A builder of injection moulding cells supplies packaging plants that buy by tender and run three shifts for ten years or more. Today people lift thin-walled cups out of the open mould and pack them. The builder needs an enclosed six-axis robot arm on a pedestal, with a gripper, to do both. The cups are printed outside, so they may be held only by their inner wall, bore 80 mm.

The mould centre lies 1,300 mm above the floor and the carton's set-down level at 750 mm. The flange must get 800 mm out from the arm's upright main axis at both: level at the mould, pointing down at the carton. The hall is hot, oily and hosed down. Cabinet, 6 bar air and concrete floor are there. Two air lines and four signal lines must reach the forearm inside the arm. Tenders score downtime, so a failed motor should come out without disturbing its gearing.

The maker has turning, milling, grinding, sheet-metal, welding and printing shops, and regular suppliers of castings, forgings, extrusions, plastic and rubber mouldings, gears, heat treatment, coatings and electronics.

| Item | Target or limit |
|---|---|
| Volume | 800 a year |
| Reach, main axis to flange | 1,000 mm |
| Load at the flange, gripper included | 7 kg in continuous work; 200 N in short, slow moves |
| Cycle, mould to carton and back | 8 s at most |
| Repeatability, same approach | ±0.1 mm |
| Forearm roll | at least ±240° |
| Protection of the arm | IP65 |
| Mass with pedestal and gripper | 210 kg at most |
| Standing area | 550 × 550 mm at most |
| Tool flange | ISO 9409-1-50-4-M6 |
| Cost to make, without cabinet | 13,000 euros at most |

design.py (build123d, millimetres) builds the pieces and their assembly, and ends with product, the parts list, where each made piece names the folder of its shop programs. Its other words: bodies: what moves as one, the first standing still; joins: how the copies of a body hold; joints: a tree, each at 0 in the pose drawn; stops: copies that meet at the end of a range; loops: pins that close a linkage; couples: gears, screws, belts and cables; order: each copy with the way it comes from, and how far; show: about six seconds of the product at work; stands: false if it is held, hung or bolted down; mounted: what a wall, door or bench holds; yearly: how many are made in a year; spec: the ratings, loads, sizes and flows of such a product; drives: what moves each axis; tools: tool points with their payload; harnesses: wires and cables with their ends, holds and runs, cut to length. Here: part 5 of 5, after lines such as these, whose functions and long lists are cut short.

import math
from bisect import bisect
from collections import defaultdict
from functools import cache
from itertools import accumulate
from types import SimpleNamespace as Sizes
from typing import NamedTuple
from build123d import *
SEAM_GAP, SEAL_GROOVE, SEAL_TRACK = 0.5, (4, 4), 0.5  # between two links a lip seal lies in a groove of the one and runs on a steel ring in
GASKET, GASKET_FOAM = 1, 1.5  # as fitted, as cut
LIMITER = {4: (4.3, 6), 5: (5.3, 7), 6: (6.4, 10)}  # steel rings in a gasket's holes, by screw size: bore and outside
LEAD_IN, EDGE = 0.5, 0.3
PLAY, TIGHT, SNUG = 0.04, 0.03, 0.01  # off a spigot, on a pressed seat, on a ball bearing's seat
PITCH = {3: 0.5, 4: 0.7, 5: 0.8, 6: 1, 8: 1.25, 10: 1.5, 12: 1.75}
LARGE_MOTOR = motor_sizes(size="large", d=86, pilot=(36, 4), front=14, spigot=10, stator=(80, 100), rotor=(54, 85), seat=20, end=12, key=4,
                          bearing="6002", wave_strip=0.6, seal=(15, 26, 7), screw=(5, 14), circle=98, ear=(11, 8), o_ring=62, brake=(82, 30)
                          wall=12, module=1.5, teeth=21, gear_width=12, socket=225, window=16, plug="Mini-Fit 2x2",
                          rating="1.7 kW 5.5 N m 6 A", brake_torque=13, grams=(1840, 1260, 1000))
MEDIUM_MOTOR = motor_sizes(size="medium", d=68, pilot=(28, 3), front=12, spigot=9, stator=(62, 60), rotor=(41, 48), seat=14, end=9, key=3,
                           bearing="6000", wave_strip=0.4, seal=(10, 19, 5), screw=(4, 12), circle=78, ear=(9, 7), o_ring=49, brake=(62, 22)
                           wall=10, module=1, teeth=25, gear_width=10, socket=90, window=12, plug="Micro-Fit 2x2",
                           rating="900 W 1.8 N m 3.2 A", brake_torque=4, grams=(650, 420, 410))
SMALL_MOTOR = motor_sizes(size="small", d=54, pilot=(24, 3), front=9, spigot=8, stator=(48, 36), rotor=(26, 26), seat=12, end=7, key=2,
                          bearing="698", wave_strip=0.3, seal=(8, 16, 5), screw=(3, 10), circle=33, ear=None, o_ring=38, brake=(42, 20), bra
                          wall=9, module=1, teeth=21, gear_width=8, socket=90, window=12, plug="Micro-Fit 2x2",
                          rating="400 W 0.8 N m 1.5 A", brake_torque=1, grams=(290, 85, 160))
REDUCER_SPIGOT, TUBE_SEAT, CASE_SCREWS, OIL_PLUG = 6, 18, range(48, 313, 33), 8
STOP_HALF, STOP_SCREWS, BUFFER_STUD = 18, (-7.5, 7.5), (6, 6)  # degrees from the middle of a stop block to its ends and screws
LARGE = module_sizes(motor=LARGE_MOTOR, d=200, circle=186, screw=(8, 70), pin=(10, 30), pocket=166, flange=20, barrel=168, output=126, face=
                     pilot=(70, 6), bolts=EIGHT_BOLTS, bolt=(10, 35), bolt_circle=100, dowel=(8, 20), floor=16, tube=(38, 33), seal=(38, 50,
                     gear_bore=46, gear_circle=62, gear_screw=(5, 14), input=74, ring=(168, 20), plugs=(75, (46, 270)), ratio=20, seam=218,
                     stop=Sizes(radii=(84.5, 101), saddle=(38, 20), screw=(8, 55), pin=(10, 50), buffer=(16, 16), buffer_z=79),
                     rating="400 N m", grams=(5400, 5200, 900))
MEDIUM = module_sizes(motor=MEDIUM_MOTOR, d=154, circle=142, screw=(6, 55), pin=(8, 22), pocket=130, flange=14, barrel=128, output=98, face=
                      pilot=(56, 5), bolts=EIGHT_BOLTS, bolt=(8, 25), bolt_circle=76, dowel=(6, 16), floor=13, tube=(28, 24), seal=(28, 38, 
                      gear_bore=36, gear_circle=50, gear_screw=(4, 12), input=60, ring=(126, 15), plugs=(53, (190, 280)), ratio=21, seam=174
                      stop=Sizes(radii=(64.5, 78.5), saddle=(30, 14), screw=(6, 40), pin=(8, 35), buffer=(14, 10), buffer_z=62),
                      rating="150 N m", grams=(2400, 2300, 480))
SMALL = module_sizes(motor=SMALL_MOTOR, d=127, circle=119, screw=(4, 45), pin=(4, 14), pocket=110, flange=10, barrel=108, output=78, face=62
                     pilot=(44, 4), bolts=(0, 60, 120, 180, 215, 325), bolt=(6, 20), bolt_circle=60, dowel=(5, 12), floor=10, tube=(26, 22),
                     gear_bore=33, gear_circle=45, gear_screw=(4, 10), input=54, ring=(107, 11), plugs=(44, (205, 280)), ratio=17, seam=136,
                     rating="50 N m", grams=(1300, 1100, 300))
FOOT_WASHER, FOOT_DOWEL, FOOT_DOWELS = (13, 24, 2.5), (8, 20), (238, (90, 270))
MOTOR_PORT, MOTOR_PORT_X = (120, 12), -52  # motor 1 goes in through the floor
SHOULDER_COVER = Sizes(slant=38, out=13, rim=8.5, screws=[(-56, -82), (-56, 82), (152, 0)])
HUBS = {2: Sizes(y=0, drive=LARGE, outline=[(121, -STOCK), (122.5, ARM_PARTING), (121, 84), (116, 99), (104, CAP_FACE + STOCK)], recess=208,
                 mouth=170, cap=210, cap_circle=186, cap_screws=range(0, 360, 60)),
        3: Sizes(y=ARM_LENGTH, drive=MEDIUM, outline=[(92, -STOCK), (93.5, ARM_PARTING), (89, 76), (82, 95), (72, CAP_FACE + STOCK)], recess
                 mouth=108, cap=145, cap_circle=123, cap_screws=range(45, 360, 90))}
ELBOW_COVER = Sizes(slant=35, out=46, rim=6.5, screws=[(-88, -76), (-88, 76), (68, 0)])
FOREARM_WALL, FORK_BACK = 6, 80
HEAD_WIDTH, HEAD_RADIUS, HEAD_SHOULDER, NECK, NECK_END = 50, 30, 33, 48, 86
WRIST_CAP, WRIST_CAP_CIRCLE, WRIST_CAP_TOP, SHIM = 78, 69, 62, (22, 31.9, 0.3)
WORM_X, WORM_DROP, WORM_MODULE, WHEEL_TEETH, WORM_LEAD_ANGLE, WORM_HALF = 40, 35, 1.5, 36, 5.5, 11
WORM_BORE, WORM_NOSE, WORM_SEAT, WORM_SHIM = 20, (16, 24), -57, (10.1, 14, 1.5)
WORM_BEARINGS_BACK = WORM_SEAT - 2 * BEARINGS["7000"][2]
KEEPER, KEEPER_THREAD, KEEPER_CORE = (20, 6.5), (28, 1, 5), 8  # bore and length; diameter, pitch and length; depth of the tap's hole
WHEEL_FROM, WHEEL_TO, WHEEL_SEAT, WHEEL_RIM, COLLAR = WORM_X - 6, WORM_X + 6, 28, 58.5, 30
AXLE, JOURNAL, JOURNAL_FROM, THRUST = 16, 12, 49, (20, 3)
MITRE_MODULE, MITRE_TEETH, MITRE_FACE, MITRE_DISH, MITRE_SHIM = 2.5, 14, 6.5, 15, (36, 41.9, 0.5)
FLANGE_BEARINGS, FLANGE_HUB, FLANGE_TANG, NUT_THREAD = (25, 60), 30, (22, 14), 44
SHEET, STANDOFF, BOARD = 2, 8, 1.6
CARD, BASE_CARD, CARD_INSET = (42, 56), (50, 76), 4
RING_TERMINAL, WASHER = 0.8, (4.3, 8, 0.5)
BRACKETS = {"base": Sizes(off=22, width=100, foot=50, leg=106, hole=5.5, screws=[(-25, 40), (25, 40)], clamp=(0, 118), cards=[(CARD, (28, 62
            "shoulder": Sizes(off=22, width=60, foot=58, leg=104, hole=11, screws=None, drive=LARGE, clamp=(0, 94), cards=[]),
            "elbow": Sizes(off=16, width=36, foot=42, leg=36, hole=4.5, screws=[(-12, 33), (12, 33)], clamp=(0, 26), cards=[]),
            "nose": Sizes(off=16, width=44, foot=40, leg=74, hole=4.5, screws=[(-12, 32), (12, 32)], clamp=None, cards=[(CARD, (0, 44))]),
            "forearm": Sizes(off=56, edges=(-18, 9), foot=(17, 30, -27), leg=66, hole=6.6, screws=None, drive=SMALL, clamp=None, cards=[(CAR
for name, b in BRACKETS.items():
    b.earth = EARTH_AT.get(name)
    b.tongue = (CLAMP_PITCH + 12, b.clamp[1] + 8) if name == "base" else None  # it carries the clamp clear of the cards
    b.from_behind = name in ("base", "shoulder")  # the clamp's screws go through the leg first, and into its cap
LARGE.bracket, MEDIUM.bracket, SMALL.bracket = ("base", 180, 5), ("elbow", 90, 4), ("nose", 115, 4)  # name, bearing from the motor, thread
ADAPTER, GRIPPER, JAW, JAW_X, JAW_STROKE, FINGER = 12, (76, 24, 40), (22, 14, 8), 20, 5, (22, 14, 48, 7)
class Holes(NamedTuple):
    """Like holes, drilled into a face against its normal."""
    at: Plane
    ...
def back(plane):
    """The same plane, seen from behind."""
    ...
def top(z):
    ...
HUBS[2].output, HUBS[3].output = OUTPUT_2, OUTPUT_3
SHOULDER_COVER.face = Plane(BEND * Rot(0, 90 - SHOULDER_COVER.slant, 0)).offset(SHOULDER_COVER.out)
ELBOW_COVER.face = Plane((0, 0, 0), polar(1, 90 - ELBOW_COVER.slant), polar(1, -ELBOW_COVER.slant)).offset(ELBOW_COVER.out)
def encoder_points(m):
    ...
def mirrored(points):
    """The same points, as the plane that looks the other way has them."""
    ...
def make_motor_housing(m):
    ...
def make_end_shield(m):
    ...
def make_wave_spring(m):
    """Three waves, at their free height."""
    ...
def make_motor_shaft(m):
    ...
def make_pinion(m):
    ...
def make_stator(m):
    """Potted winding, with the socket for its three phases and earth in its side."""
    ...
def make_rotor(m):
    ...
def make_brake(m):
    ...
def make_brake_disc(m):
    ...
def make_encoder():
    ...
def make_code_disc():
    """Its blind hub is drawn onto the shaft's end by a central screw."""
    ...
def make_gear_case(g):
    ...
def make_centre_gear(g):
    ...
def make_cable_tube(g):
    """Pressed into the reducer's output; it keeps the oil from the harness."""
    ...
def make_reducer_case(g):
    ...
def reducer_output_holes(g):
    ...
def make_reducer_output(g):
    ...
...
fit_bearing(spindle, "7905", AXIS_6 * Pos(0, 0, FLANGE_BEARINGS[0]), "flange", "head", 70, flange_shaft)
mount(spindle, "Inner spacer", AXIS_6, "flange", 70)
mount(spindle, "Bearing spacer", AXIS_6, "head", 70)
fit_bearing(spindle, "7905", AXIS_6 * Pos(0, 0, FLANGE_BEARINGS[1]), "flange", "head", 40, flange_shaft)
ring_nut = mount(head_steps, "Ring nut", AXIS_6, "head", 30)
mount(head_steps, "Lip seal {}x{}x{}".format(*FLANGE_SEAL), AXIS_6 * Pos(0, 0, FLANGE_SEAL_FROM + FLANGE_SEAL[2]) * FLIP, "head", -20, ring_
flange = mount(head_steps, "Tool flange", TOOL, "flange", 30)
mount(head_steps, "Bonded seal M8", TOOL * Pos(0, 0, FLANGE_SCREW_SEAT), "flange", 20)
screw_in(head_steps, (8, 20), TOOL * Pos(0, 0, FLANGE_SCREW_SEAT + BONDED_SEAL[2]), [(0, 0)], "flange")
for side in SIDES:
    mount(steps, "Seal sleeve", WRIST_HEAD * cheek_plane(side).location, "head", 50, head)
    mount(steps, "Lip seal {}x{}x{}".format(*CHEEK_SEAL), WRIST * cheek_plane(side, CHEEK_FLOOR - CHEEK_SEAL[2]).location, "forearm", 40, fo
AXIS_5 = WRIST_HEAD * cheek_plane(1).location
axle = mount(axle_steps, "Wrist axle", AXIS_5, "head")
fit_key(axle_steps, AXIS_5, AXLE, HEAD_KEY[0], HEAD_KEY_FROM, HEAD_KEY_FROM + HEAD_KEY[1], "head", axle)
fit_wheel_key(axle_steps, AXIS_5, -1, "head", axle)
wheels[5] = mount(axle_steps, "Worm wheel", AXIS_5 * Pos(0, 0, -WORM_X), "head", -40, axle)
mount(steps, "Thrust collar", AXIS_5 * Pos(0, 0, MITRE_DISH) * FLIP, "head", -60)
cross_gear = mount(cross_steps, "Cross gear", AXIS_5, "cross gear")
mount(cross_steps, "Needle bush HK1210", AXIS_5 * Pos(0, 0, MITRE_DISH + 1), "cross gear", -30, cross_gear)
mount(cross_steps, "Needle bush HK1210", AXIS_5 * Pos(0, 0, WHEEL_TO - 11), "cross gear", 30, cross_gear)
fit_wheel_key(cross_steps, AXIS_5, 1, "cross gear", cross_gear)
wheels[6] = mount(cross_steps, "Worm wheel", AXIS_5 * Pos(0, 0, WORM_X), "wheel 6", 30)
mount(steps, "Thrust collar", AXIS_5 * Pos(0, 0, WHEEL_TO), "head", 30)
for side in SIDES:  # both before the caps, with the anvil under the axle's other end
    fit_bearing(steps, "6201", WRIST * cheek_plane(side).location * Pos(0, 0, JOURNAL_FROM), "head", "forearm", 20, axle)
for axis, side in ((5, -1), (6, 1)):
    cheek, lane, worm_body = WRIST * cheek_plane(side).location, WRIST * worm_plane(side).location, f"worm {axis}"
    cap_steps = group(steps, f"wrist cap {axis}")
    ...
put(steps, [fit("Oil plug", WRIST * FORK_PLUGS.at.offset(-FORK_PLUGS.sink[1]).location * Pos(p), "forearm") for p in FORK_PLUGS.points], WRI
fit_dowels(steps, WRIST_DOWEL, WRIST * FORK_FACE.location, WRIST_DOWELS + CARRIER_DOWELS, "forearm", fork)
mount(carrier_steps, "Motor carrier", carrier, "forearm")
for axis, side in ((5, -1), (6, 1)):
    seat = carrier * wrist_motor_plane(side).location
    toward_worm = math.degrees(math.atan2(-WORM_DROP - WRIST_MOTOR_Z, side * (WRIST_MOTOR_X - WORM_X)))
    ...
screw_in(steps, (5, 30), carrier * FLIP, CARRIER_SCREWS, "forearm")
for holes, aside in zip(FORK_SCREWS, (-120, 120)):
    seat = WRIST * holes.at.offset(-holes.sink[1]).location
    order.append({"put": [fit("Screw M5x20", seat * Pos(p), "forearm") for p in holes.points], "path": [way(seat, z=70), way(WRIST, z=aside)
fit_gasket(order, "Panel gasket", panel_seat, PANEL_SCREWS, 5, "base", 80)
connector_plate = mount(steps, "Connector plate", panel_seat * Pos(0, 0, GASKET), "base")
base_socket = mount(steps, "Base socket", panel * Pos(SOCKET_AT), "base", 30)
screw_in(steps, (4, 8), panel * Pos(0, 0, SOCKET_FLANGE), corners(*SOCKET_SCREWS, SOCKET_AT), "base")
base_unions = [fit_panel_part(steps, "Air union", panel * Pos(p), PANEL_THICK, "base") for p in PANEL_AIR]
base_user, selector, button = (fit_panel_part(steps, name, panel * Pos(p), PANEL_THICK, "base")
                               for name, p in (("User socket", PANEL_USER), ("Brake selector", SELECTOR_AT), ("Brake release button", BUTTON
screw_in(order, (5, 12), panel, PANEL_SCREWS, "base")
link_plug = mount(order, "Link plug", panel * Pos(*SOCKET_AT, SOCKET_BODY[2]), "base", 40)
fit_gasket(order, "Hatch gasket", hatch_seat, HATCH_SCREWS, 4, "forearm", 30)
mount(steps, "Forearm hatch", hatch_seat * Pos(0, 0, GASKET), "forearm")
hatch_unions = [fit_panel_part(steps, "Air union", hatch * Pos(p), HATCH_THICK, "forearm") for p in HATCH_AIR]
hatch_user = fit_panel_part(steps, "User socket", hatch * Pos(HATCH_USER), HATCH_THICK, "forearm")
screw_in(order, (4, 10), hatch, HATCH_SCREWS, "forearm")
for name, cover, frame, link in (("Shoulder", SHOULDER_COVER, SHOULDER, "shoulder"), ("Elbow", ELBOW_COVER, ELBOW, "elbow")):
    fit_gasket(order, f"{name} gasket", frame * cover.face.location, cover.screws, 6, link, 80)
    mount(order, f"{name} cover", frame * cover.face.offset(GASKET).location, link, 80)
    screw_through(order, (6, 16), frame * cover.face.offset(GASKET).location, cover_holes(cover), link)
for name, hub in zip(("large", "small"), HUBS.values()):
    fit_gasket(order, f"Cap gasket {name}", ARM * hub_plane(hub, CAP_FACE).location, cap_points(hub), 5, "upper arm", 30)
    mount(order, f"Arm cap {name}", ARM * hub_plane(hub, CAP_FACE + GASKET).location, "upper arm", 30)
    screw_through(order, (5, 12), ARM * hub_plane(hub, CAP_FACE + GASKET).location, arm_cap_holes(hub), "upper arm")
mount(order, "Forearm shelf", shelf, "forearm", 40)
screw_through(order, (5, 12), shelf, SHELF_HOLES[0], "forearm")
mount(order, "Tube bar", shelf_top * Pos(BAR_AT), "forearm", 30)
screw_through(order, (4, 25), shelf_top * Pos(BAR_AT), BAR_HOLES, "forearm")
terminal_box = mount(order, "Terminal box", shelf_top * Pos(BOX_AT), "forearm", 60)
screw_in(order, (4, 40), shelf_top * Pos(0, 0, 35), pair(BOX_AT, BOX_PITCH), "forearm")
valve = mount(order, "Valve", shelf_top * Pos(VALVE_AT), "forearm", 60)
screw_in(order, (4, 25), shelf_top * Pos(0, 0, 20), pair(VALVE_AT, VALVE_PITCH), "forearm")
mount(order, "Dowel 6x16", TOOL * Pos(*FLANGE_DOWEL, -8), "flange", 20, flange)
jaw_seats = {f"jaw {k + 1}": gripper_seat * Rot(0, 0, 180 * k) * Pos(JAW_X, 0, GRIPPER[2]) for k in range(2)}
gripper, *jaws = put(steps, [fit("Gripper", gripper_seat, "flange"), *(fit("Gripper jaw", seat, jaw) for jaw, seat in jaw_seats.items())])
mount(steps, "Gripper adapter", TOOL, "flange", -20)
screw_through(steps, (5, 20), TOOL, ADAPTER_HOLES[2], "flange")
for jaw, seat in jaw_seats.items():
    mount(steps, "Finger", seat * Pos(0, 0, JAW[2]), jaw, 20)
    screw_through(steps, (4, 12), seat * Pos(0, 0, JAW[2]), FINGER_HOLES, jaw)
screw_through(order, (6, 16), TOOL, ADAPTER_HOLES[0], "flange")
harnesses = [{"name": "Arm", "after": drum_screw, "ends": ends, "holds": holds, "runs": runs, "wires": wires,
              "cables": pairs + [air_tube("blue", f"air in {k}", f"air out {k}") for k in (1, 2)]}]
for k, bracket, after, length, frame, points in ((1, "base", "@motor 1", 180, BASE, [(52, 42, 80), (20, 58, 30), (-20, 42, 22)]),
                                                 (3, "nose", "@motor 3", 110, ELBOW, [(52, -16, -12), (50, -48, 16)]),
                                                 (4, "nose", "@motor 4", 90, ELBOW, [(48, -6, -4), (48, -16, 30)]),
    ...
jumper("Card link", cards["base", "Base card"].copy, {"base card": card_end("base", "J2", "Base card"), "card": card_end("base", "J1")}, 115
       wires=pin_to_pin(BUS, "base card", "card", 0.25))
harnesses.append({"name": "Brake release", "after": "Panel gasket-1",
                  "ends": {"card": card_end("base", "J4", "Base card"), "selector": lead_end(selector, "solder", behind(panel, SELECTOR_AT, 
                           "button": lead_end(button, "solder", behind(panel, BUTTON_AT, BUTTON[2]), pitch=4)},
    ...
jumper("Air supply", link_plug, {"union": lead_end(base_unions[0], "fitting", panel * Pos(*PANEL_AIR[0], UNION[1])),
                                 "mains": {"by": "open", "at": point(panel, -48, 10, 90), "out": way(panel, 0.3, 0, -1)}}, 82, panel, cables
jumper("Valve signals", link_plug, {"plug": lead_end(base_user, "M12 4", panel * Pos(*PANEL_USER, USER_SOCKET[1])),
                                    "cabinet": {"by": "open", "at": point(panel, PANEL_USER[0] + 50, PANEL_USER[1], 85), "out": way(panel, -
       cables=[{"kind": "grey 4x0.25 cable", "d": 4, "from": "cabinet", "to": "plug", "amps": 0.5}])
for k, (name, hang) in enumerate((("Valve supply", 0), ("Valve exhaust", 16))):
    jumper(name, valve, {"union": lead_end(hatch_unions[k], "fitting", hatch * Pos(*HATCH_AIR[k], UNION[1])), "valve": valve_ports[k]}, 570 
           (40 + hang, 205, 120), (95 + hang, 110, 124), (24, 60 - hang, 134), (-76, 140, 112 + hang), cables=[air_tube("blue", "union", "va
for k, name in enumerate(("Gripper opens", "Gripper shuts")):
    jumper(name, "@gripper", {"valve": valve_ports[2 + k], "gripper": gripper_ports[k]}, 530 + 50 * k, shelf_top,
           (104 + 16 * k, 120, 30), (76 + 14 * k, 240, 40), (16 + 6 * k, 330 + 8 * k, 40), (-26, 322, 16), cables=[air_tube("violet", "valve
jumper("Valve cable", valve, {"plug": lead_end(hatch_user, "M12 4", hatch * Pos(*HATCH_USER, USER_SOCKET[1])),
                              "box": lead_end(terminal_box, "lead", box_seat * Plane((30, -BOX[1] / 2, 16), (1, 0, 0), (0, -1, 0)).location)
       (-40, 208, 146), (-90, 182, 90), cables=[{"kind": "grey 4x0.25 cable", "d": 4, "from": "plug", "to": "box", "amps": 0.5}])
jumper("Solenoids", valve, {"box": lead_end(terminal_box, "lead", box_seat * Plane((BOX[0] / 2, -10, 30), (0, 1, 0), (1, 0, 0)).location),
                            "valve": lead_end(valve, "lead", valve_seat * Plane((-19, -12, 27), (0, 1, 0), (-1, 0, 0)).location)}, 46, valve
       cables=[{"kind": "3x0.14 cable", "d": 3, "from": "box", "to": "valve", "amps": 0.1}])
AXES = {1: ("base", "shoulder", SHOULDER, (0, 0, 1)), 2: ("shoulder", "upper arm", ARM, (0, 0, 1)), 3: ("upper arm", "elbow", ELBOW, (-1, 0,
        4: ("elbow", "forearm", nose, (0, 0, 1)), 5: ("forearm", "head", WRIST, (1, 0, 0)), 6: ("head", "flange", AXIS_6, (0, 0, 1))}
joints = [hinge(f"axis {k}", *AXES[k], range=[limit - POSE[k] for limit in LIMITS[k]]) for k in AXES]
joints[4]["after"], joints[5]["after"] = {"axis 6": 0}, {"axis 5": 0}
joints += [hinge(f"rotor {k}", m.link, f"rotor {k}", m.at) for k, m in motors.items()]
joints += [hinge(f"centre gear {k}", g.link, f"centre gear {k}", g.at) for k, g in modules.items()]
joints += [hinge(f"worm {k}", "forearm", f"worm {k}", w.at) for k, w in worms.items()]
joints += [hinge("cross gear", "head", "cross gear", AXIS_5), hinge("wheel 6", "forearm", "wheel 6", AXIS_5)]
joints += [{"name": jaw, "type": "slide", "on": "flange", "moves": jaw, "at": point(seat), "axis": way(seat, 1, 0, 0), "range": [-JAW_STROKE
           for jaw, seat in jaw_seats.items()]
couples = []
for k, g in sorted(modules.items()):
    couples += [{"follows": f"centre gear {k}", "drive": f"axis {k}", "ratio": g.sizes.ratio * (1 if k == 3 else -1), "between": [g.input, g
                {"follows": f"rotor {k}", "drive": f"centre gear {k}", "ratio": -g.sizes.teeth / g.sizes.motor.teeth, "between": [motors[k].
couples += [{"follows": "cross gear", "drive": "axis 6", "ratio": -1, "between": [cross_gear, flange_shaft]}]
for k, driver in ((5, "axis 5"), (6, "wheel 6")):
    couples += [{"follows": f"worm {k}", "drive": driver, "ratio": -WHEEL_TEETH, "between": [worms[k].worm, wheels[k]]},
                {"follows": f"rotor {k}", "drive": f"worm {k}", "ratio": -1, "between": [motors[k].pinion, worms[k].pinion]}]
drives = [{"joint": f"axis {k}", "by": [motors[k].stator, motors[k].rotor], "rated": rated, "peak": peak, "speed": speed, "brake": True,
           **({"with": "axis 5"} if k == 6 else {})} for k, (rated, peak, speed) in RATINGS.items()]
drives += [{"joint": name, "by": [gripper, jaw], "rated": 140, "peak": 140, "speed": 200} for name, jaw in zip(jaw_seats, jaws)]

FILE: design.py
CYCLE = [((4, 10, -14, 20, -65, 0), -1, 0.9),  # into the mould
         ((4, 10, -14, 20, -65, 0), 1, 0.3),  # take the cup from inside
         ((-3, -55, 55, 20, -65, 0), 1, 1),  # draw it off the core and back out
         ((-65, -20, 35, -70, -55, 90), 1, 1.3),  # swing to the carton
         ((-65, 12, 33, -70, -25, -90), 1, 0.9),  # set it down
         ((-65, 12, 33, -70, -25, -90), -1, 0.3),
         ((-30, -45, 40, -70, 60, 0), -1, 0.8),
         ((0, 0, 0, 0, 0, 0), 0, 0.9)]


# ================================================================ pieces
def made(name, material, finish, **more):
    return {name: {"folder": name.lower().replace(" ", "_"), "material": material, "finish": finish, **more}}


def unit(what, material, finish, grams, *patterns):
    """A bought piece, with the tapped holes that screws go into."""
    threads = [{"male": False, "d": h.d, "pitch": PITCH[h.d], "from": point(h.at.location, *p), "to": point(h.at.location, *p, -h.depth)} for h in patterns for p in h.points]
    return {"bought": what, "material": material, "finish": finish, "grams": grams, **({"threads": threads} if threads else {})}


def thread(male, d, pitch, start, end):
    return {"threads": [{"male": male, "d": d, "pitch": pitch, "from": start, "to": end}]}


YELLOW, BLUE, SILVER = "#ffb800 paint", "#0b4fb5 paint", "#c9ccd0 paint"
CAST, WROUGHT, GEAR_STEEL, SHAFT_STEEL = "aluminium A356", "aluminium 6061-T6", "case-hardening steel 16MnCr5", "alloy steel 42CrMo4"
FOAM = "foam"  # closed-cell NBR
pieces = {}
for names, material, finish in (
        (("Floor plate", "Column", "Top plate"), "mild steel S235", BLUE),
        (("Base", "Shoulder", "Shoulder cover", "Upper arm", "Elbow", "Elbow cover", "Forearm"), CAST, YELLOW),
        (("Arm cap large", "Arm cap small", "Forearm hatch"), WROUGHT, YELLOW),
        (("Wrist fork",), CAST, SILVER),
        (("Connector plate", "Wrist cap", "Motor carrier", "Forearm shelf", "Tube bar", "Gripper adapter", "Finger"), WROUGHT, "aluminium"),
        (("Panel gasket", "Hatch gasket", "Shoulder gasket", "Elbow gasket", "Cap gasket large", "Cap gasket small"), FOAM, "black rubber"),
        ([*(f"{name.capitalize()} bracket" for name in BRACKETS), "Guide plate", "Reel cheek"], "steel DC01", "zinc steel"),
        (("Harness guide",), "mild steel S235", "zinc steel"),
        (("Harness drum",), "acetal (POM)", "white plastic"),
        (("Wrist head", "Tool flange", "Ring nut"), "stainless steel 303", "stainless steel"),
        (("Wrist axle", "Cross gear", "Flange shaft", "Seal sleeve"), GEAR_STEEL, "steel"),
        (("Stop block large", "Stop block medium"), SHAFT_STEEL, "blackened steel"),
        (("Thrust collar",), "phosphor bronze", "bronze"),
        (("Bearing spacer", "Inner spacer", "Bearing keeper"), "mild steel S235", "blackened steel"),
        (("Encoder card", "Base card"), "FR4", "green plastic")):
    for name in names:
        pieces |= made(name, material, finish)
pieces["Wrist head"] |= thread(False, NUT_THREAD, 1.5, (0, NECK_END, 0), (0, NUT_FROM + NUT_RELIEF, 0))
pieces["Ring nut"] |= thread(True, NUT_THREAD, 1.5, (0, 0, NUT_TO), (0, 0, NUT_FROM + 4))
pieces["Bearing keeper"] |= thread(True, *KEEPER_THREAD[:2], (0, 0, KEEPER[1]), (0, 0, KEEPER[1] - KEEPER_THREAD[2]))
pieces["Wrist fork"]["threads"] = [thread(False, *KEEPER_THREAD[:2], (x, -FORK_BACK, z), (x, KEEPER[1] - FORK_BACK, z))["threads"][0] for x, z in WORM_POINTS]

for g in (LARGE, MEDIUM, SMALL):
    m = g.motor
    for name, material, finish in (("Motor housing", WROUGHT, "#202226 paint"), ("End shield", WROUGHT, "aluminium"), ("Motor shaft", SHAFT_STEEL, "steel"),
                                   ("Pinion", GEAR_STEEL, "steel"), ("Centre gear", GEAR_STEEL, "steel"), ("Gear case", "steel C45", "blackened steel"),
                                   ("Cable tube", "stainless steel 304", "stainless steel"), ("Seal track", "stainless spring steel 301", "stainless steel")):
        pieces |= made(f"{name} {g.size}", material, finish)
    motor = f"frameless brushless servo motor {m.stator[0]} x {m.stator[1]}, 230 V {m.rating}"
    brake = f"spring-applied brake 24 V, {m.brake_torque} N m"
    reducer = f"hollow cycloidal reducer {g.d}, {g.ratio}:1, {g.rating}, with its main bearing and output seal"
    pieces |= {f"Stator {g.size}": unit(motor, "steel", "copper", m.grams[0]), f"Rotor {g.size}": unit(motor, "steel", "dark grey paint", m.grams[1]),
               f"Brake {g.size}": unit(brake, "steel", "zinc steel", m.grams[2], Holes(back(top(m.brake_back)), mirrored(encoder_points(m)), 3, 6, "tapped")),
               f"Brake disc {g.size}": unit(brake, "steel", "blackened steel", round(m.grams[2] / 14)),
               f"Reducer case {g.size}": unit(reducer, "steel", "blackened steel", g.grams[0]),
               f"Reducer output {g.size}": unit(reducer, "steel", "steel", g.grams[1], *reducer_output_holes(g)),
               f"Reducer input {g.size}": unit(reducer, "steel", "steel", g.grams[2], reducer_input_holes(g)),
               f"Seam seal {g.size}": {"bought": f"axial lip seal {g.seam} for a groove {SEAL_GROOVE[0]} x {SEAL_GROOVE[1]}, NBR", "material": "rubber NBR", "finish": "black rubber"}}
    if g.stop:
        across, tall = g.stop.buffer
        pieces[f"Stop buffer {g.size}"] = (unit(f"stop buffer {across} x {tall}, polyurethane on a steel core with an M{BUFFER_STUD[0]} stud", "steel", "#b5651d plastic",
                                                round(across ** 2 * tall / 200)) | thread(True, BUFFER_STUD[0], PITCH[BUFFER_STUD[0]], (0, 0, 0), (0, 0, -BUFFER_STUD[1])))

WAVE_SPRINGS = {g.size: g.motor.bearing for g in (LARGE, MEDIUM, SMALL)}
WORM_SET = f"module {WORM_MODULE}, {WHEEL_TEETH}:1, centres {WORM_DROP}"
PANEL_THREAD = thread(True, 12, 1, (0, 0, 0), (0, 0, -PANEL_NECK))
LINK_CONNECTOR, PARALLEL_GRIPPER = "heavy-duty connector size 10 B, 42 poles and earth, 10 A 250 V", "parallel gripper with a double-acting pneumatic cylinder, 10 mm a jaw, 280 N at 6 bar"
pieces |= {
    "Encoder": unit("absolute multi-turn encoder 37, 19 bit, RS-485, 5 V", "PBT-GF30", "black plastic", 32),
    "Code disc": unit("absolute multi-turn encoder 37, 19 bit, RS-485, 5 V", "steel", "steel", 8),
    "Anchor": {**unit("concrete screw M16 with flanged hexagon head", "steel", "zinc steel", 90), "hosted": True},
    "Oil plug": unit("flanged screw plug M8 with bonded seal", "steel", "zinc steel", 5) | thread(True, OIL_PLUG, PITCH[OIL_PLUG], (0, 0, 0), (0, 0, -8)),
    "Worm": unit(f"duplex worm shaft, {WORM_SET}, case-hardened and ground", GEAR_STEEL, "steel", 85)
    | thread(True, 8, 0.75, (0, 0, CARRIER_Y + SMALL_MOTOR.pinion_to), (0, 0, WORM_BEARINGS_BACK + 1)),
    "Worm wheel": unit(f"throated duplex worm wheel, {WORM_SET}, CuSn12Ni, matched to its worm", "phosphor bronze", "bronze", 185),
    "Worm shim": unit("support washer DIN 988 10x14, ground to size", "steel", "steel", 1),
    "Mitre shim": unit("shim ring DIN 988 36x42x0.5", "steel", "steel", 1.5),
    "Wheel key": {"bought": "parallel key DIN 6885 AB {0}x{2}x{1}".format(*WHEEL_KEY), "material": "steel C45", "finish": "steel"},
    "Sealing cap": unit("sealing cap {}x{}, NBR on a steel cup".format(*MOTOR_PORT), "rubber NBR", "black rubber", 130),
    "Washer M12": {"bought": "ISO7089 M12"},
    "Earth stud": unit("self-clinching stud M4x12", "steel", "zinc steel", 1.5) | thread(True, 4, PITCH[4], (0, 0, SHEET), (0, 0, 12)),
    "Toothed washer M4": unit("toothed lock washer DIN 6798 A 4.3", "steel", "zinc steel", 0.15),
    "Nut M4": {"bought": "ISO4032 M4"},
    "Clinch nut M4": {"bought": "CLINCH M4"},
    "Shim": unit("shim ring DIN 988 22x32x0.3", "steel", "steel", 1),
    "Bonded seal M8": unit("bonded sealing washer 8.7x14x1", "steel", "zinc steel", 0.6),
    "Needle bush HK1210": unit("drawn cup needle bearing HK1210", "steel", "steel", 5),
    "Needle bush HK0808": unit("drawn cup needle bearing HK0808", "steel", "steel", 3),
    "Thin nut M8": {"bought": "ISO4035 M8x0.75"},
    "Standoff": {"bought": f"STANDOFF M3x{STANDOFF}"},
    "Base socket": unit(LINK_CONNECTOR, "aluminium A380", "#b9bcc0 paint", 170),
    "Link plug": unit(LINK_CONNECTOR, "aluminium A380", "#b9bcc0 paint", 230),
    "Panel nut M12": unit("panel nut M12x1", "brass", "chrome", 2) | thread(False, 12, 1, (0, 0, 0), (0, 0, 3)),
    "Air union": unit("push-in bulkhead union for 4 mm tube", "brass", "chrome", 14) | PANEL_THREAD,
    "User socket": unit("panel socket M12, 4 poles, 4 A", "brass", "chrome", 14) | PANEL_THREAD,
    "Brake selector": unit("rotary switch, 1 pole 6 ways and off, 24 V 2 A", "PA6", "black plastic", 16) | PANEL_THREAD,
    "Brake release button": unit("push button 12 mm, IP67, 24 V 2 A", "brass", "chrome", 10) | PANEL_THREAD,
    "Terminal box": unit("terminal box 88 x 40 x 46, IP65, with four terminals", "PC", "#eadfd6 plastic", 110),
    "Valve": unit("5/2 double solenoid valve on its sub-base, 24 V 1 W", "aluminium", "aluminium", 190),
    "Gripper": unit(PARALLEL_GRIPPER, "aluminium", "aluminium", 210, GRIPPER_THREADS),
    "Gripper jaw": unit(PARALLEL_GRIPPER, "steel", "steel", 35, JAW_THREADS),
}
for name in places:
    kind, _, size = name.rpartition(" ")
    if kind in (standard := {"Screw": "ISO4762", "Countersunk screw": "ISO10642", "Dowel": "ISO2338", "O-ring": "ORING"}):
        pieces[name] = {"bought": f"{standard[kind]} {size}"}
    elif kind == "Limiter":
        pieces[name] = {"bought": f"spacer ring for {size}, {GASKET} mm long", "material": "stainless steel 304", "finish": "stainless steel"}
    elif kind == "Wave spring":
        pieces[name] = {"bought": f"wave spring washer for bearing {WAVE_SPRINGS[size]}", "material": "spring steel", "finish": "blackened steel", "flexible": True}
    elif kind == "Key":
        pieces[name] = {"bought": f"parallel key DIN 6885 A {size.partition('x')[0]}x{size}", "material": "steel C45", "finish": "steel"}
    elif kind == "Lip seal":
        pieces[name] = {"bought": f"radial shaft seal {size} FKM", "material": "rubber FKM", "finish": "#5a3825 rubber"}
    elif kind == "Harness clamp":
        inserts = [clamp_threads(int(size), BRACKETS["base"].off)] if int(size) == CLAMP_BORES["base"] else []
        pieces[name] = unit(f"hinged cable clamp with rubber lining{' and brass inserts' * len(inserts)}, bore {size}", "PA6", "#1f7a3a plastic", 9, *inserts)
    elif size == "ring":
        number = name.split()[1]
        pieces[name] = {"bought": f"BEARING {number}"} if number[0] == "6" else {"bought": f"angular contact ball bearing {number}", "material": "bearing steel 100Cr6", "finish": "steel"}


def copies(name, piece):
    return [place * piece for place in places[name]]


if __name__ == "__main__":
    assembly = Compound(children=[
        *copies("Floor plate", make_floor_plate()),  # Floor plate
        *copies("Column", make_column()),  # Column
        *copies("Top plate", make_top_plate()),  # Top plate
        *copies("Base", make_base()),  # Base
        *copies("Gear case large", make_gear_case(LARGE)),  # Gear case large
        *copies("Base bracket", make_bracket(BRACKETS["base"])),  # Base bracket
        *copies("Encoder card", make_card(CARD)),  # Encoder card
        *copies("Base card", make_card(BASE_CARD)),  # Base card
        *copies("Motor housing large", make_motor_housing(LARGE_MOTOR)),  # Motor housing large
        *copies("Motor shaft large", make_motor_shaft(LARGE_MOTOR)),  # Motor shaft large
        *copies("End shield large", make_end_shield(LARGE_MOTOR)),  # End shield large
        *copies("Pinion large", make_pinion(LARGE_MOTOR)),  # Pinion large
        *copies("Centre gear large", make_centre_gear(LARGE)),  # Centre gear large
        *copies("Cable tube large", make_cable_tube(LARGE)),  # Cable tube large
        *copies("Shoulder", make_shoulder()),  # Shoulder
        *copies("Seal track large", make_seal_track(LARGE)),  # Seal track large
        *copies("Seal track medium", make_seal_track(MEDIUM)),  # Seal track medium
        *copies("Seal track small", make_seal_track(SMALL)),  # Seal track small
        *copies("Stop block large", make_stop_block(LARGE)),  # Stop block large
        *copies("Stop block medium", make_stop_block(MEDIUM)),  # Stop block medium
        *copies("Shoulder bracket", make_bracket(BRACKETS["shoulder"])),  # Shoulder bracket
        *copies("Upper arm", make_upper_arm()),  # Upper arm
        *copies("Elbow", make_elbow()),  # Elbow
        *copies("Gear case small", make_gear_case(SMALL)),  # Gear case small
        *copies("Nose bracket", make_bracket(BRACKETS["nose"])),  # Nose bracket
        *copies("Motor housing small", make_motor_housing(SMALL_MOTOR)),  # Motor housing small
        *copies("Motor shaft small", make_motor_shaft(SMALL_MOTOR)),  # Motor shaft small
        *copies("End shield small", make_end_shield(SMALL_MOTOR)),  # End shield small
        *copies("Pinion small", make_pinion(SMALL_MOTOR)),  # Pinion small
        *copies("Centre gear small", make_centre_gear(SMALL)),  # Centre gear small
        *copies("Cable tube small", make_cable_tube(SMALL)),  # Cable tube small
        *copies("Gear case medium", make_gear_case(MEDIUM)),  # Gear case medium
        *copies("Elbow bracket", make_bracket(BRACKETS["elbow"])),  # Elbow bracket
        *copies("Motor housing medium", make_motor_housing(MEDIUM_MOTOR)),  # Motor housing medium
        *copies("Motor shaft medium", make_motor_shaft(MEDIUM_MOTOR)),  # Motor shaft medium
        *copies("End shield medium", make_end_shield(MEDIUM_MOTOR)),  # End shield medium
        *copies("Pinion medium", make_pinion(MEDIUM_MOTOR)),  # Pinion medium
        *copies("Centre gear medium", make_centre_gear(MEDIUM)),  # Centre gear medium
        *copies("Cable tube medium", make_cable_tube(MEDIUM)),  # Cable tube medium
        *copies("Forearm", make_forearm()),  # Forearm
        *copies("Forearm bracket", make_forearm_bracket()),  # Forearm bracket
        *copies("Guide plate", make_guide_plate()),  # Guide plate
        *copies("Harness guide", make_harness_guide()),  # Harness guide
        *copies("Harness drum", make_harness_drum()),  # Harness drum
        *copies("Reel cheek", make_reel_cheek()),  # Reel cheek
        *copies("Wrist fork", make_wrist_fork()),  # Wrist fork
        *copies("Wrist head", make_wrist_head()),  # Wrist head
        *copies("Flange shaft", make_flange_shaft()),  # Flange shaft
        *copies("Inner spacer", make_bearing_spacer(inner=True)),  # Inner spacer
        *copies("Bearing spacer", make_bearing_spacer(inner=False)),  # Bearing spacer
        *copies("Ring nut", make_ring_nut()),  # Ring nut
        *copies("Tool flange", make_tool_flange()),  # Tool flange
        *copies("Wrist axle", make_wrist_axle()),  # Wrist axle
        *copies("Seal sleeve", make_seal_sleeve()),  # Seal sleeve
        *copies("Thrust collar", make_thrust_collar()),  # Thrust collar
        *copies("Cross gear", make_cross_gear()),  # Cross gear
        *copies("Wrist cap", make_wrist_cap()),  # Wrist cap
        *copies("Bearing keeper", make_bearing_keeper()),  # Bearing keeper
        *copies("Motor carrier", make_motor_carrier()),  # Motor carrier
        *copies("Panel gasket", make_panel_gasket()),  # Panel gasket
        *copies("Connector plate", make_connector_plate()),  # Connector plate
        *copies("Hatch gasket", make_hatch_gasket()),  # Hatch gasket
        *copies("Forearm hatch", make_forearm_hatch()),  # Forearm hatch
        *copies("Shoulder gasket", make_cover_gasket(SHOULDER_COVER)),  # Shoulder gasket
        *copies("Shoulder cover", make_cover(SHOULDER_COVER)),  # Shoulder cover
        *copies("Elbow gasket", make_cover_gasket(ELBOW_COVER)),  # Elbow gasket
        *copies("Elbow cover", make_cover(ELBOW_COVER)),  # Elbow cover
        *copies("Cap gasket large", make_cap_gasket(HUBS[2])),  # Cap gasket large
        *copies("Arm cap large", make_arm_cap(HUBS[2])),  # Arm cap large
        *copies("Cap gasket small", make_cap_gasket(HUBS[3])),  # Cap gasket small
        *copies("Arm cap small", make_arm_cap(HUBS[3])),  # Arm cap small
        *copies("Forearm shelf", make_forearm_shelf()),  # Forearm shelf
        *copies("Tube bar", make_tube_bar()),  # Tube bar
        *copies("Gripper adapter", make_gripper_adapter()),  # Gripper adapter
        *copies("Finger", make_finger()),  # Finger
        *copies("Anchor", make_anchor()),  # Anchor
        *copies("Oil plug", make_oil_plug()),  # Oil plug
        *copies("Sealing cap", make_sealing_cap()),  # Sealing cap
        *copies("Washer M12", make_ring(*FOOT_WASHER)),  # Washer M12
        *copies("Seam seal large", make_seam_seal(LARGE)),  # Seam seal large
        *copies("Seam seal medium", make_seam_seal(MEDIUM)),  # Seam seal medium
        *copies("Seam seal small", make_seam_seal(SMALL)),  # Seam seal small
        *copies("Standoff", make_ring(3, 4.2, STANDOFF)),  # Standoff
        *copies("Earth stud", make_earth_stud()),  # Earth stud
        *copies("Clinch nut M4", make_clinch_nut()),  # Clinch nut M4
        *copies("Harness clamp 12", make_harness_clamp(12, BRACKETS["base"].off, tapped=True)),  # Harness clamp 12
        *copies("Stator large", make_stator(LARGE_MOTOR)),  # Stator large
        *copies("Rotor large", make_rotor(LARGE_MOTOR)),  # Rotor large
        *copies("Wave spring large", make_wave_spring(LARGE_MOTOR)),  # Wave spring large
        *copies("Brake large", make_brake(LARGE_MOTOR)),  # Brake large
        *copies("Brake disc large", make_brake_disc(LARGE_MOTOR)),  # Brake disc large
        *copies("Encoder", make_encoder()),  # Encoder
        *copies("Code disc", make_code_disc()),  # Code disc
        *copies("Reducer case large", make_reducer_case(LARGE)),  # Reducer case large
        *copies("Reducer output large", make_reducer_output(LARGE)),  # Reducer output large
        *copies("Reducer input large", make_reducer_input(LARGE)),  # Reducer input large
        *copies("Stop buffer large", make_stop_buffer(*LARGE.stop.buffer)),  # Stop buffer large
        *copies("Stop buffer medium", make_stop_buffer(*MEDIUM.stop.buffer)),  # Stop buffer medium
        *copies("Stator small", make_stator(SMALL_MOTOR)),  # Stator small
        *copies("Rotor small", make_rotor(SMALL_MOTOR)),  # Rotor small
        *copies("Wave spring small", make_wave_spring(SMALL_MOTOR)),  # Wave spring small
        *copies("Brake small", make_brake(SMALL_MOTOR)),  # Brake small
        *copies("Brake disc small", make_brake_disc(SMALL_MOTOR)),  # Brake disc small
        *copies("Reducer case small", make_reducer_case(SMALL)),  # Reducer case small
        *copies("Reducer output small", make_reducer_output(SMALL)),  # Reducer output small
        *copies("Reducer input small", make_reducer_input(SMALL)),  # Reducer input small
        *copies("Harness clamp 10", make_harness_clamp(10, BRACKETS["elbow"].off)),  # Harness clamp 10
        *copies("Stator medium", make_stator(MEDIUM_MOTOR)),  # Stator medium
        *copies("Rotor medium", make_rotor(MEDIUM_MOTOR)),  # Rotor medium
        *copies("Wave spring medium", make_wave_spring(MEDIUM_MOTOR)),  # Wave spring medium
        *copies("Brake medium", make_brake(MEDIUM_MOTOR)),  # Brake medium
        *copies("Brake disc medium", make_brake_disc(MEDIUM_MOTOR)),  # Brake disc medium
        *copies("Reducer case medium", make_reducer_case(MEDIUM)),  # Reducer case medium
        *copies("Reducer output medium", make_reducer_output(MEDIUM)),  # Reducer output medium
        *copies("Reducer input medium", make_reducer_input(MEDIUM)),  # Reducer input medium
        *copies("Bonded seal M8", make_ring(*BONDED_SEAL)),  # Bonded seal M8
        *copies("Needle bush HK1210", make_ring(JOURNAL + PLAY, 16 + TIGHT, 10, EDGE)),  # Needle bush HK1210
        *copies("Shim", make_ring(*SHIM)),  # Shim
        *copies("Mitre shim", make_ring(*MITRE_SHIM)),  # Mitre shim
        *copies("Worm shim", make_ring(*WORM_SHIM)),  # Worm shim
        *copies("Worm", make_worm()),  # Worm

        *copies("Worm wheel", make_worm_wheel()),  # Worm wheel
        *copies("Needle bush HK0808", make_ring(8 + PLAY, 12, 8, EDGE)),  # Needle bush HK0808
        *copies("Thin nut M8", make_nut(8, 13, 4)),  # Thin nut M8
        *copies("Toothed washer M4", make_ring(*WASHER)),  # Toothed washer M4
        *copies("Nut M4", make_nut(4, 7, 3.2)),  # Nut M4
        *copies("Limiter M5", make_ring(*LIMITER[5], GASKET)),  # Limiter M5
        *copies("Base socket", make_base_socket()),  # Base socket
        *copies("Air union", make_panel_part(*UNION, bore=2.5)),  # Air union
        *copies("Panel nut M12", make_nut(12, 15, 3)),  # Panel nut M12
        *copies("User socket", make_panel_part(*USER_SOCKET)),  # User socket
        *copies("Brake selector", make_panel_part(*SELECTOR)),  # Brake selector
        *copies("Brake release button", make_panel_part(*BUTTON)),  # Brake release button
        *copies("Link plug", make_link_plug()),  # Link plug
        *copies("Limiter M4", make_ring(*LIMITER[4], GASKET)),  # Limiter M4
        *copies("Limiter M6", make_ring(*LIMITER[6], GASKET)),  # Limiter M6
        *copies("Terminal box", make_terminal_box()),  # Terminal box
        *copies("Valve", make_valve()),  # Valve
        *copies("Gripper", make_gripper()),  # Gripper
        *copies("Gripper jaw", make_gripper_jaw()),  # Gripper jaw
        *copies("Bearing 698 inner ring", make_bearing_ring("698", inner=True)),  # Bearing 698 inner ring
        *copies("Bearing 698 outer ring", make_bearing_ring("698", inner=False)),  # Bearing 698 outer ring
        *copies("Bearing 6000 inner ring", make_bearing_ring("6000", inner=True)),  # Bearing 6000 inner ring
        *copies("Bearing 6000 outer ring", make_bearing_ring("6000", inner=False)),  # Bearing 6000 outer ring
        *copies("Bearing 6002 inner ring", make_bearing_ring("6002", inner=True)),  # Bearing 6002 inner ring
        *copies("Bearing 6002 outer ring", make_bearing_ring("6002", inner=False)),  # Bearing 6002 outer ring
        *copies("Bearing 6201 inner ring", make_bearing_ring("6201", inner=True)),  # Bearing 6201 inner ring
        *copies("Bearing 6201 outer ring", make_bearing_ring("6201", inner=False)),  # Bearing 6201 outer ring
        *copies("Bearing 7000 inner ring", make_bearing_ring("7000", inner=True)),  # Bearing 7000 inner ring
        *copies("Bearing 7000 outer ring", make_bearing_ring("7000", inner=False)),  # Bearing 7000 outer ring
        *copies("Bearing 7905 inner ring", make_bearing_ring("7905", inner=True)),  # Bearing 7905 inner ring
        *copies("Bearing 7905 outer ring", make_bearing_ring("7905", inner=False)),  # Bearing 7905 outer ring
        *copies("Countersunk screw M3x8", make_countersunk_screw(3, 8)),  # Countersunk screw M3x8
        *copies("Countersunk screw M3x12", make_countersunk_screw(3, 12)),  # Countersunk screw M3x12
        *copies("Countersunk screw M5x12", make_countersunk_screw(5, 12)),  # Countersunk screw M5x12
        *copies("Dowel 4x14", make_ring(0, 4, 14, LEAD_IN)),  # Dowel 4x14
        *copies("Dowel 5x12", make_ring(0, 5, 12, LEAD_IN)),  # Dowel 5x12
        *copies("Dowel 6x16", make_ring(0, 6, 16, LEAD_IN)),  # Dowel 6x16
        *copies("Dowel 8x20", make_ring(0, 8, 20, LEAD_IN)),  # Dowel 8x20
        *copies("Dowel 8x35", make_ring(0, 8, 35, LEAD_IN)),  # Dowel 8x35
        *copies("Dowel 10x30", make_ring(0, 10, 30, LEAD_IN)),  # Dowel 10x30
        *copies("Dowel 10x50", make_ring(0, 10, 50, LEAD_IN)),  # Dowel 10x50
        *copies("Key 2x6", make_key(2, 6)),  # Key 2x6
        *copies("Key 3x8", make_key(3, 8)),  # Key 3x8
        *copies("Key 4x10", make_key(4, 10)),  # Key 4x10
        *copies("Key 5x25", make_key(5, 25)),  # Key 5x25
        *copies("Wheel key", make_wheel_key()),  # Wheel key
        *copies("Lip seal 8x16x5", make_lip_seal(8, 16, 5)),  # Lip seal 8x16x5
        *copies("Lip seal 10x19x5", make_lip_seal(10, 19, 5)),  # Lip seal 10x19x5
        *copies("Lip seal 15x26x7", make_lip_seal(15, 26, 7)),  # Lip seal 15x26x7
        *copies("Lip seal 26x37x7", make_lip_seal(26, 37, 7)),  # Lip seal 26x37x7
        *copies("Lip seal 28x38x7", make_lip_seal(28, 38, 7)),  # Lip seal 28x38x7
        *copies("Lip seal 30x37x4", make_lip_seal(30, 37, 4)),  # Lip seal 30x37x4
        *copies("Lip seal 38x50x7", make_lip_seal(38, 50, 7)),  # Lip seal 38x50x7
        *copies("Lip seal 45x52x4", make_lip_seal(45, 52, 4)),  # Lip seal 45x52x4
        *copies("O-ring 10x1.5", make_o_ring(10, 1.5)),  # O-ring 10x1.5
        *copies("O-ring 38x1.5", make_o_ring(38, 1.5)),  # O-ring 38x1.5
        *copies("O-ring 49x1.5", make_o_ring(49, 1.5)),  # O-ring 49x1.5
        *copies("O-ring 53x1", make_carrier_o_ring()),  # O-ring 53x1
        *copies("O-ring 57x1.5", make_o_ring(57, 1.5)),  # O-ring 57x1.5
        *copies("O-ring 62x1.5", make_o_ring(62, 1.5)),  # O-ring 62x1.5
        *copies("O-ring 107x1.5", make_o_ring(107, 1.5)),  # O-ring 107x1.5
        *copies("O-ring 127x1.5", make_o_ring(127, 1.5)),  # O-ring 127x1.5
        *copies("O-ring 163x1.5", make_o_ring(163, 1.5)),  # O-ring 163x1.5
        *copies("Screw M3x6", make_screw(3, 6)),  # Screw M3x6
        *copies("Screw M3x8", make_screw(3, 8)),  # Screw M3x8
        *copies("Screw M3x10", make_screw(3, 10)),  # Screw M3x10
        *copies("Screw M3x16", make_screw(3, 16)),  # Screw M3x16
        *copies("Screw M3x20", make_screw(3, 20)),  # Screw M3x20
        *copies("Screw M4x6", make_screw(4, 6)),  # Screw M4x6
        *copies("Screw M4x8", make_screw(4, 8)),  # Screw M4x8
        *copies("Screw M4x10", make_screw(4, 10)),  # Screw M4x10
        *copies("Screw M4x12", make_screw(4, 12)),  # Screw M4x12
        *copies("Screw M4x25", make_screw(4, 25)),  # Screw M4x25
        *copies("Screw M4x30", make_screw(4, 30)),  # Screw M4x30
        *copies("Screw M4x40", make_screw(4, 40)),  # Screw M4x40
        *copies("Screw M4x45", make_screw(4, 45)),  # Screw M4x45
        *copies("Screw M5x8", make_screw(5, 8)),  # Screw M5x8
        *copies("Screw M5x12", make_screw(5, 12)),  # Screw M5x12
        *copies("Screw M5x14", make_screw(5, 14)),  # Screw M5x14
        *copies("Screw M5x20", make_screw(5, 20)),  # Screw M5x20
        *copies("Screw M5x30", make_screw(5, 30)),  # Screw M5x30
        *copies("Screw M6x16", make_screw(6, 16)),  # Screw M6x16
        *copies("Screw M6x20", make_screw(6, 20)),  # Screw M6x20
        *copies("Screw M6x40", make_screw(6, 40)),  # Screw M6x40
        *copies("Screw M6x55", make_screw(6, 55)),  # Screw M6x55
        *copies("Screw M8x20", make_screw(8, 20)),  # Screw M8x20
        *copies("Screw M8x25", make_screw(8, 25)),  # Screw M8x25
        *copies("Screw M8x55", make_screw(8, 55)),  # Screw M8x55
        *copies("Screw M8x70", make_screw(8, 70)),  # Screw M8x70
        *copies("Screw M10x35", make_screw(10, 35)),  # Screw M10x35
        *copies("Screw M12x40", make_screw(12, 40)),  # Screw M12x40
    ])

product = {
    "name": "Enclosed six-axis robot arm, 1,000 mm reach, on a pedestal",
    "yearly": 800,
    "pieces": pieces,
    "bodies": dict(bodies),
    "joins": joins,
    "joints": joints,
    "stops": [{"joint": name, "at": end * JAW_STROKE, "between": [jaw, gripper]} for name, jaw in zip(jaw_seats, jaws) for end in SIDES],
    # No pin: wheel 6 is pressed and keyed on the cross gear, and the two turn as one by the angles of axes 5 and 6 together
    "loops": [{"between": ["wheel 6", "cross gear"], "at": point(AXIS_5, WHEEL_SEAT / 2, 0, WORM_X), "axis": way(AXIS_5)}],
    "couples": couples,
    "drives": drives,
    "tools": [{"on": flange, "at": point(TOOL), "payload_kg": 7}],
    "harnesses": harnesses,
    "order": order,
    "stands": False,
    "mounted": [floor_plate, *anchors],
    "show": [{"move": {**{f"axis {k}": angle for k, angle in zip(AXES, angles)}, **dict.fromkeys(jaw_seats, grip * JAW_STROKE)}, "seconds": seconds}
             for angles, grip, seconds in CYCLE],
    "spec": {"grams": 185000, "ip": 65, "mates": [[flange, "PCD 50"]],
             "loads": [{"on": flange, "newtons": 200, "way": [0, 0, -1], "at": point(TOOL)}]},
}
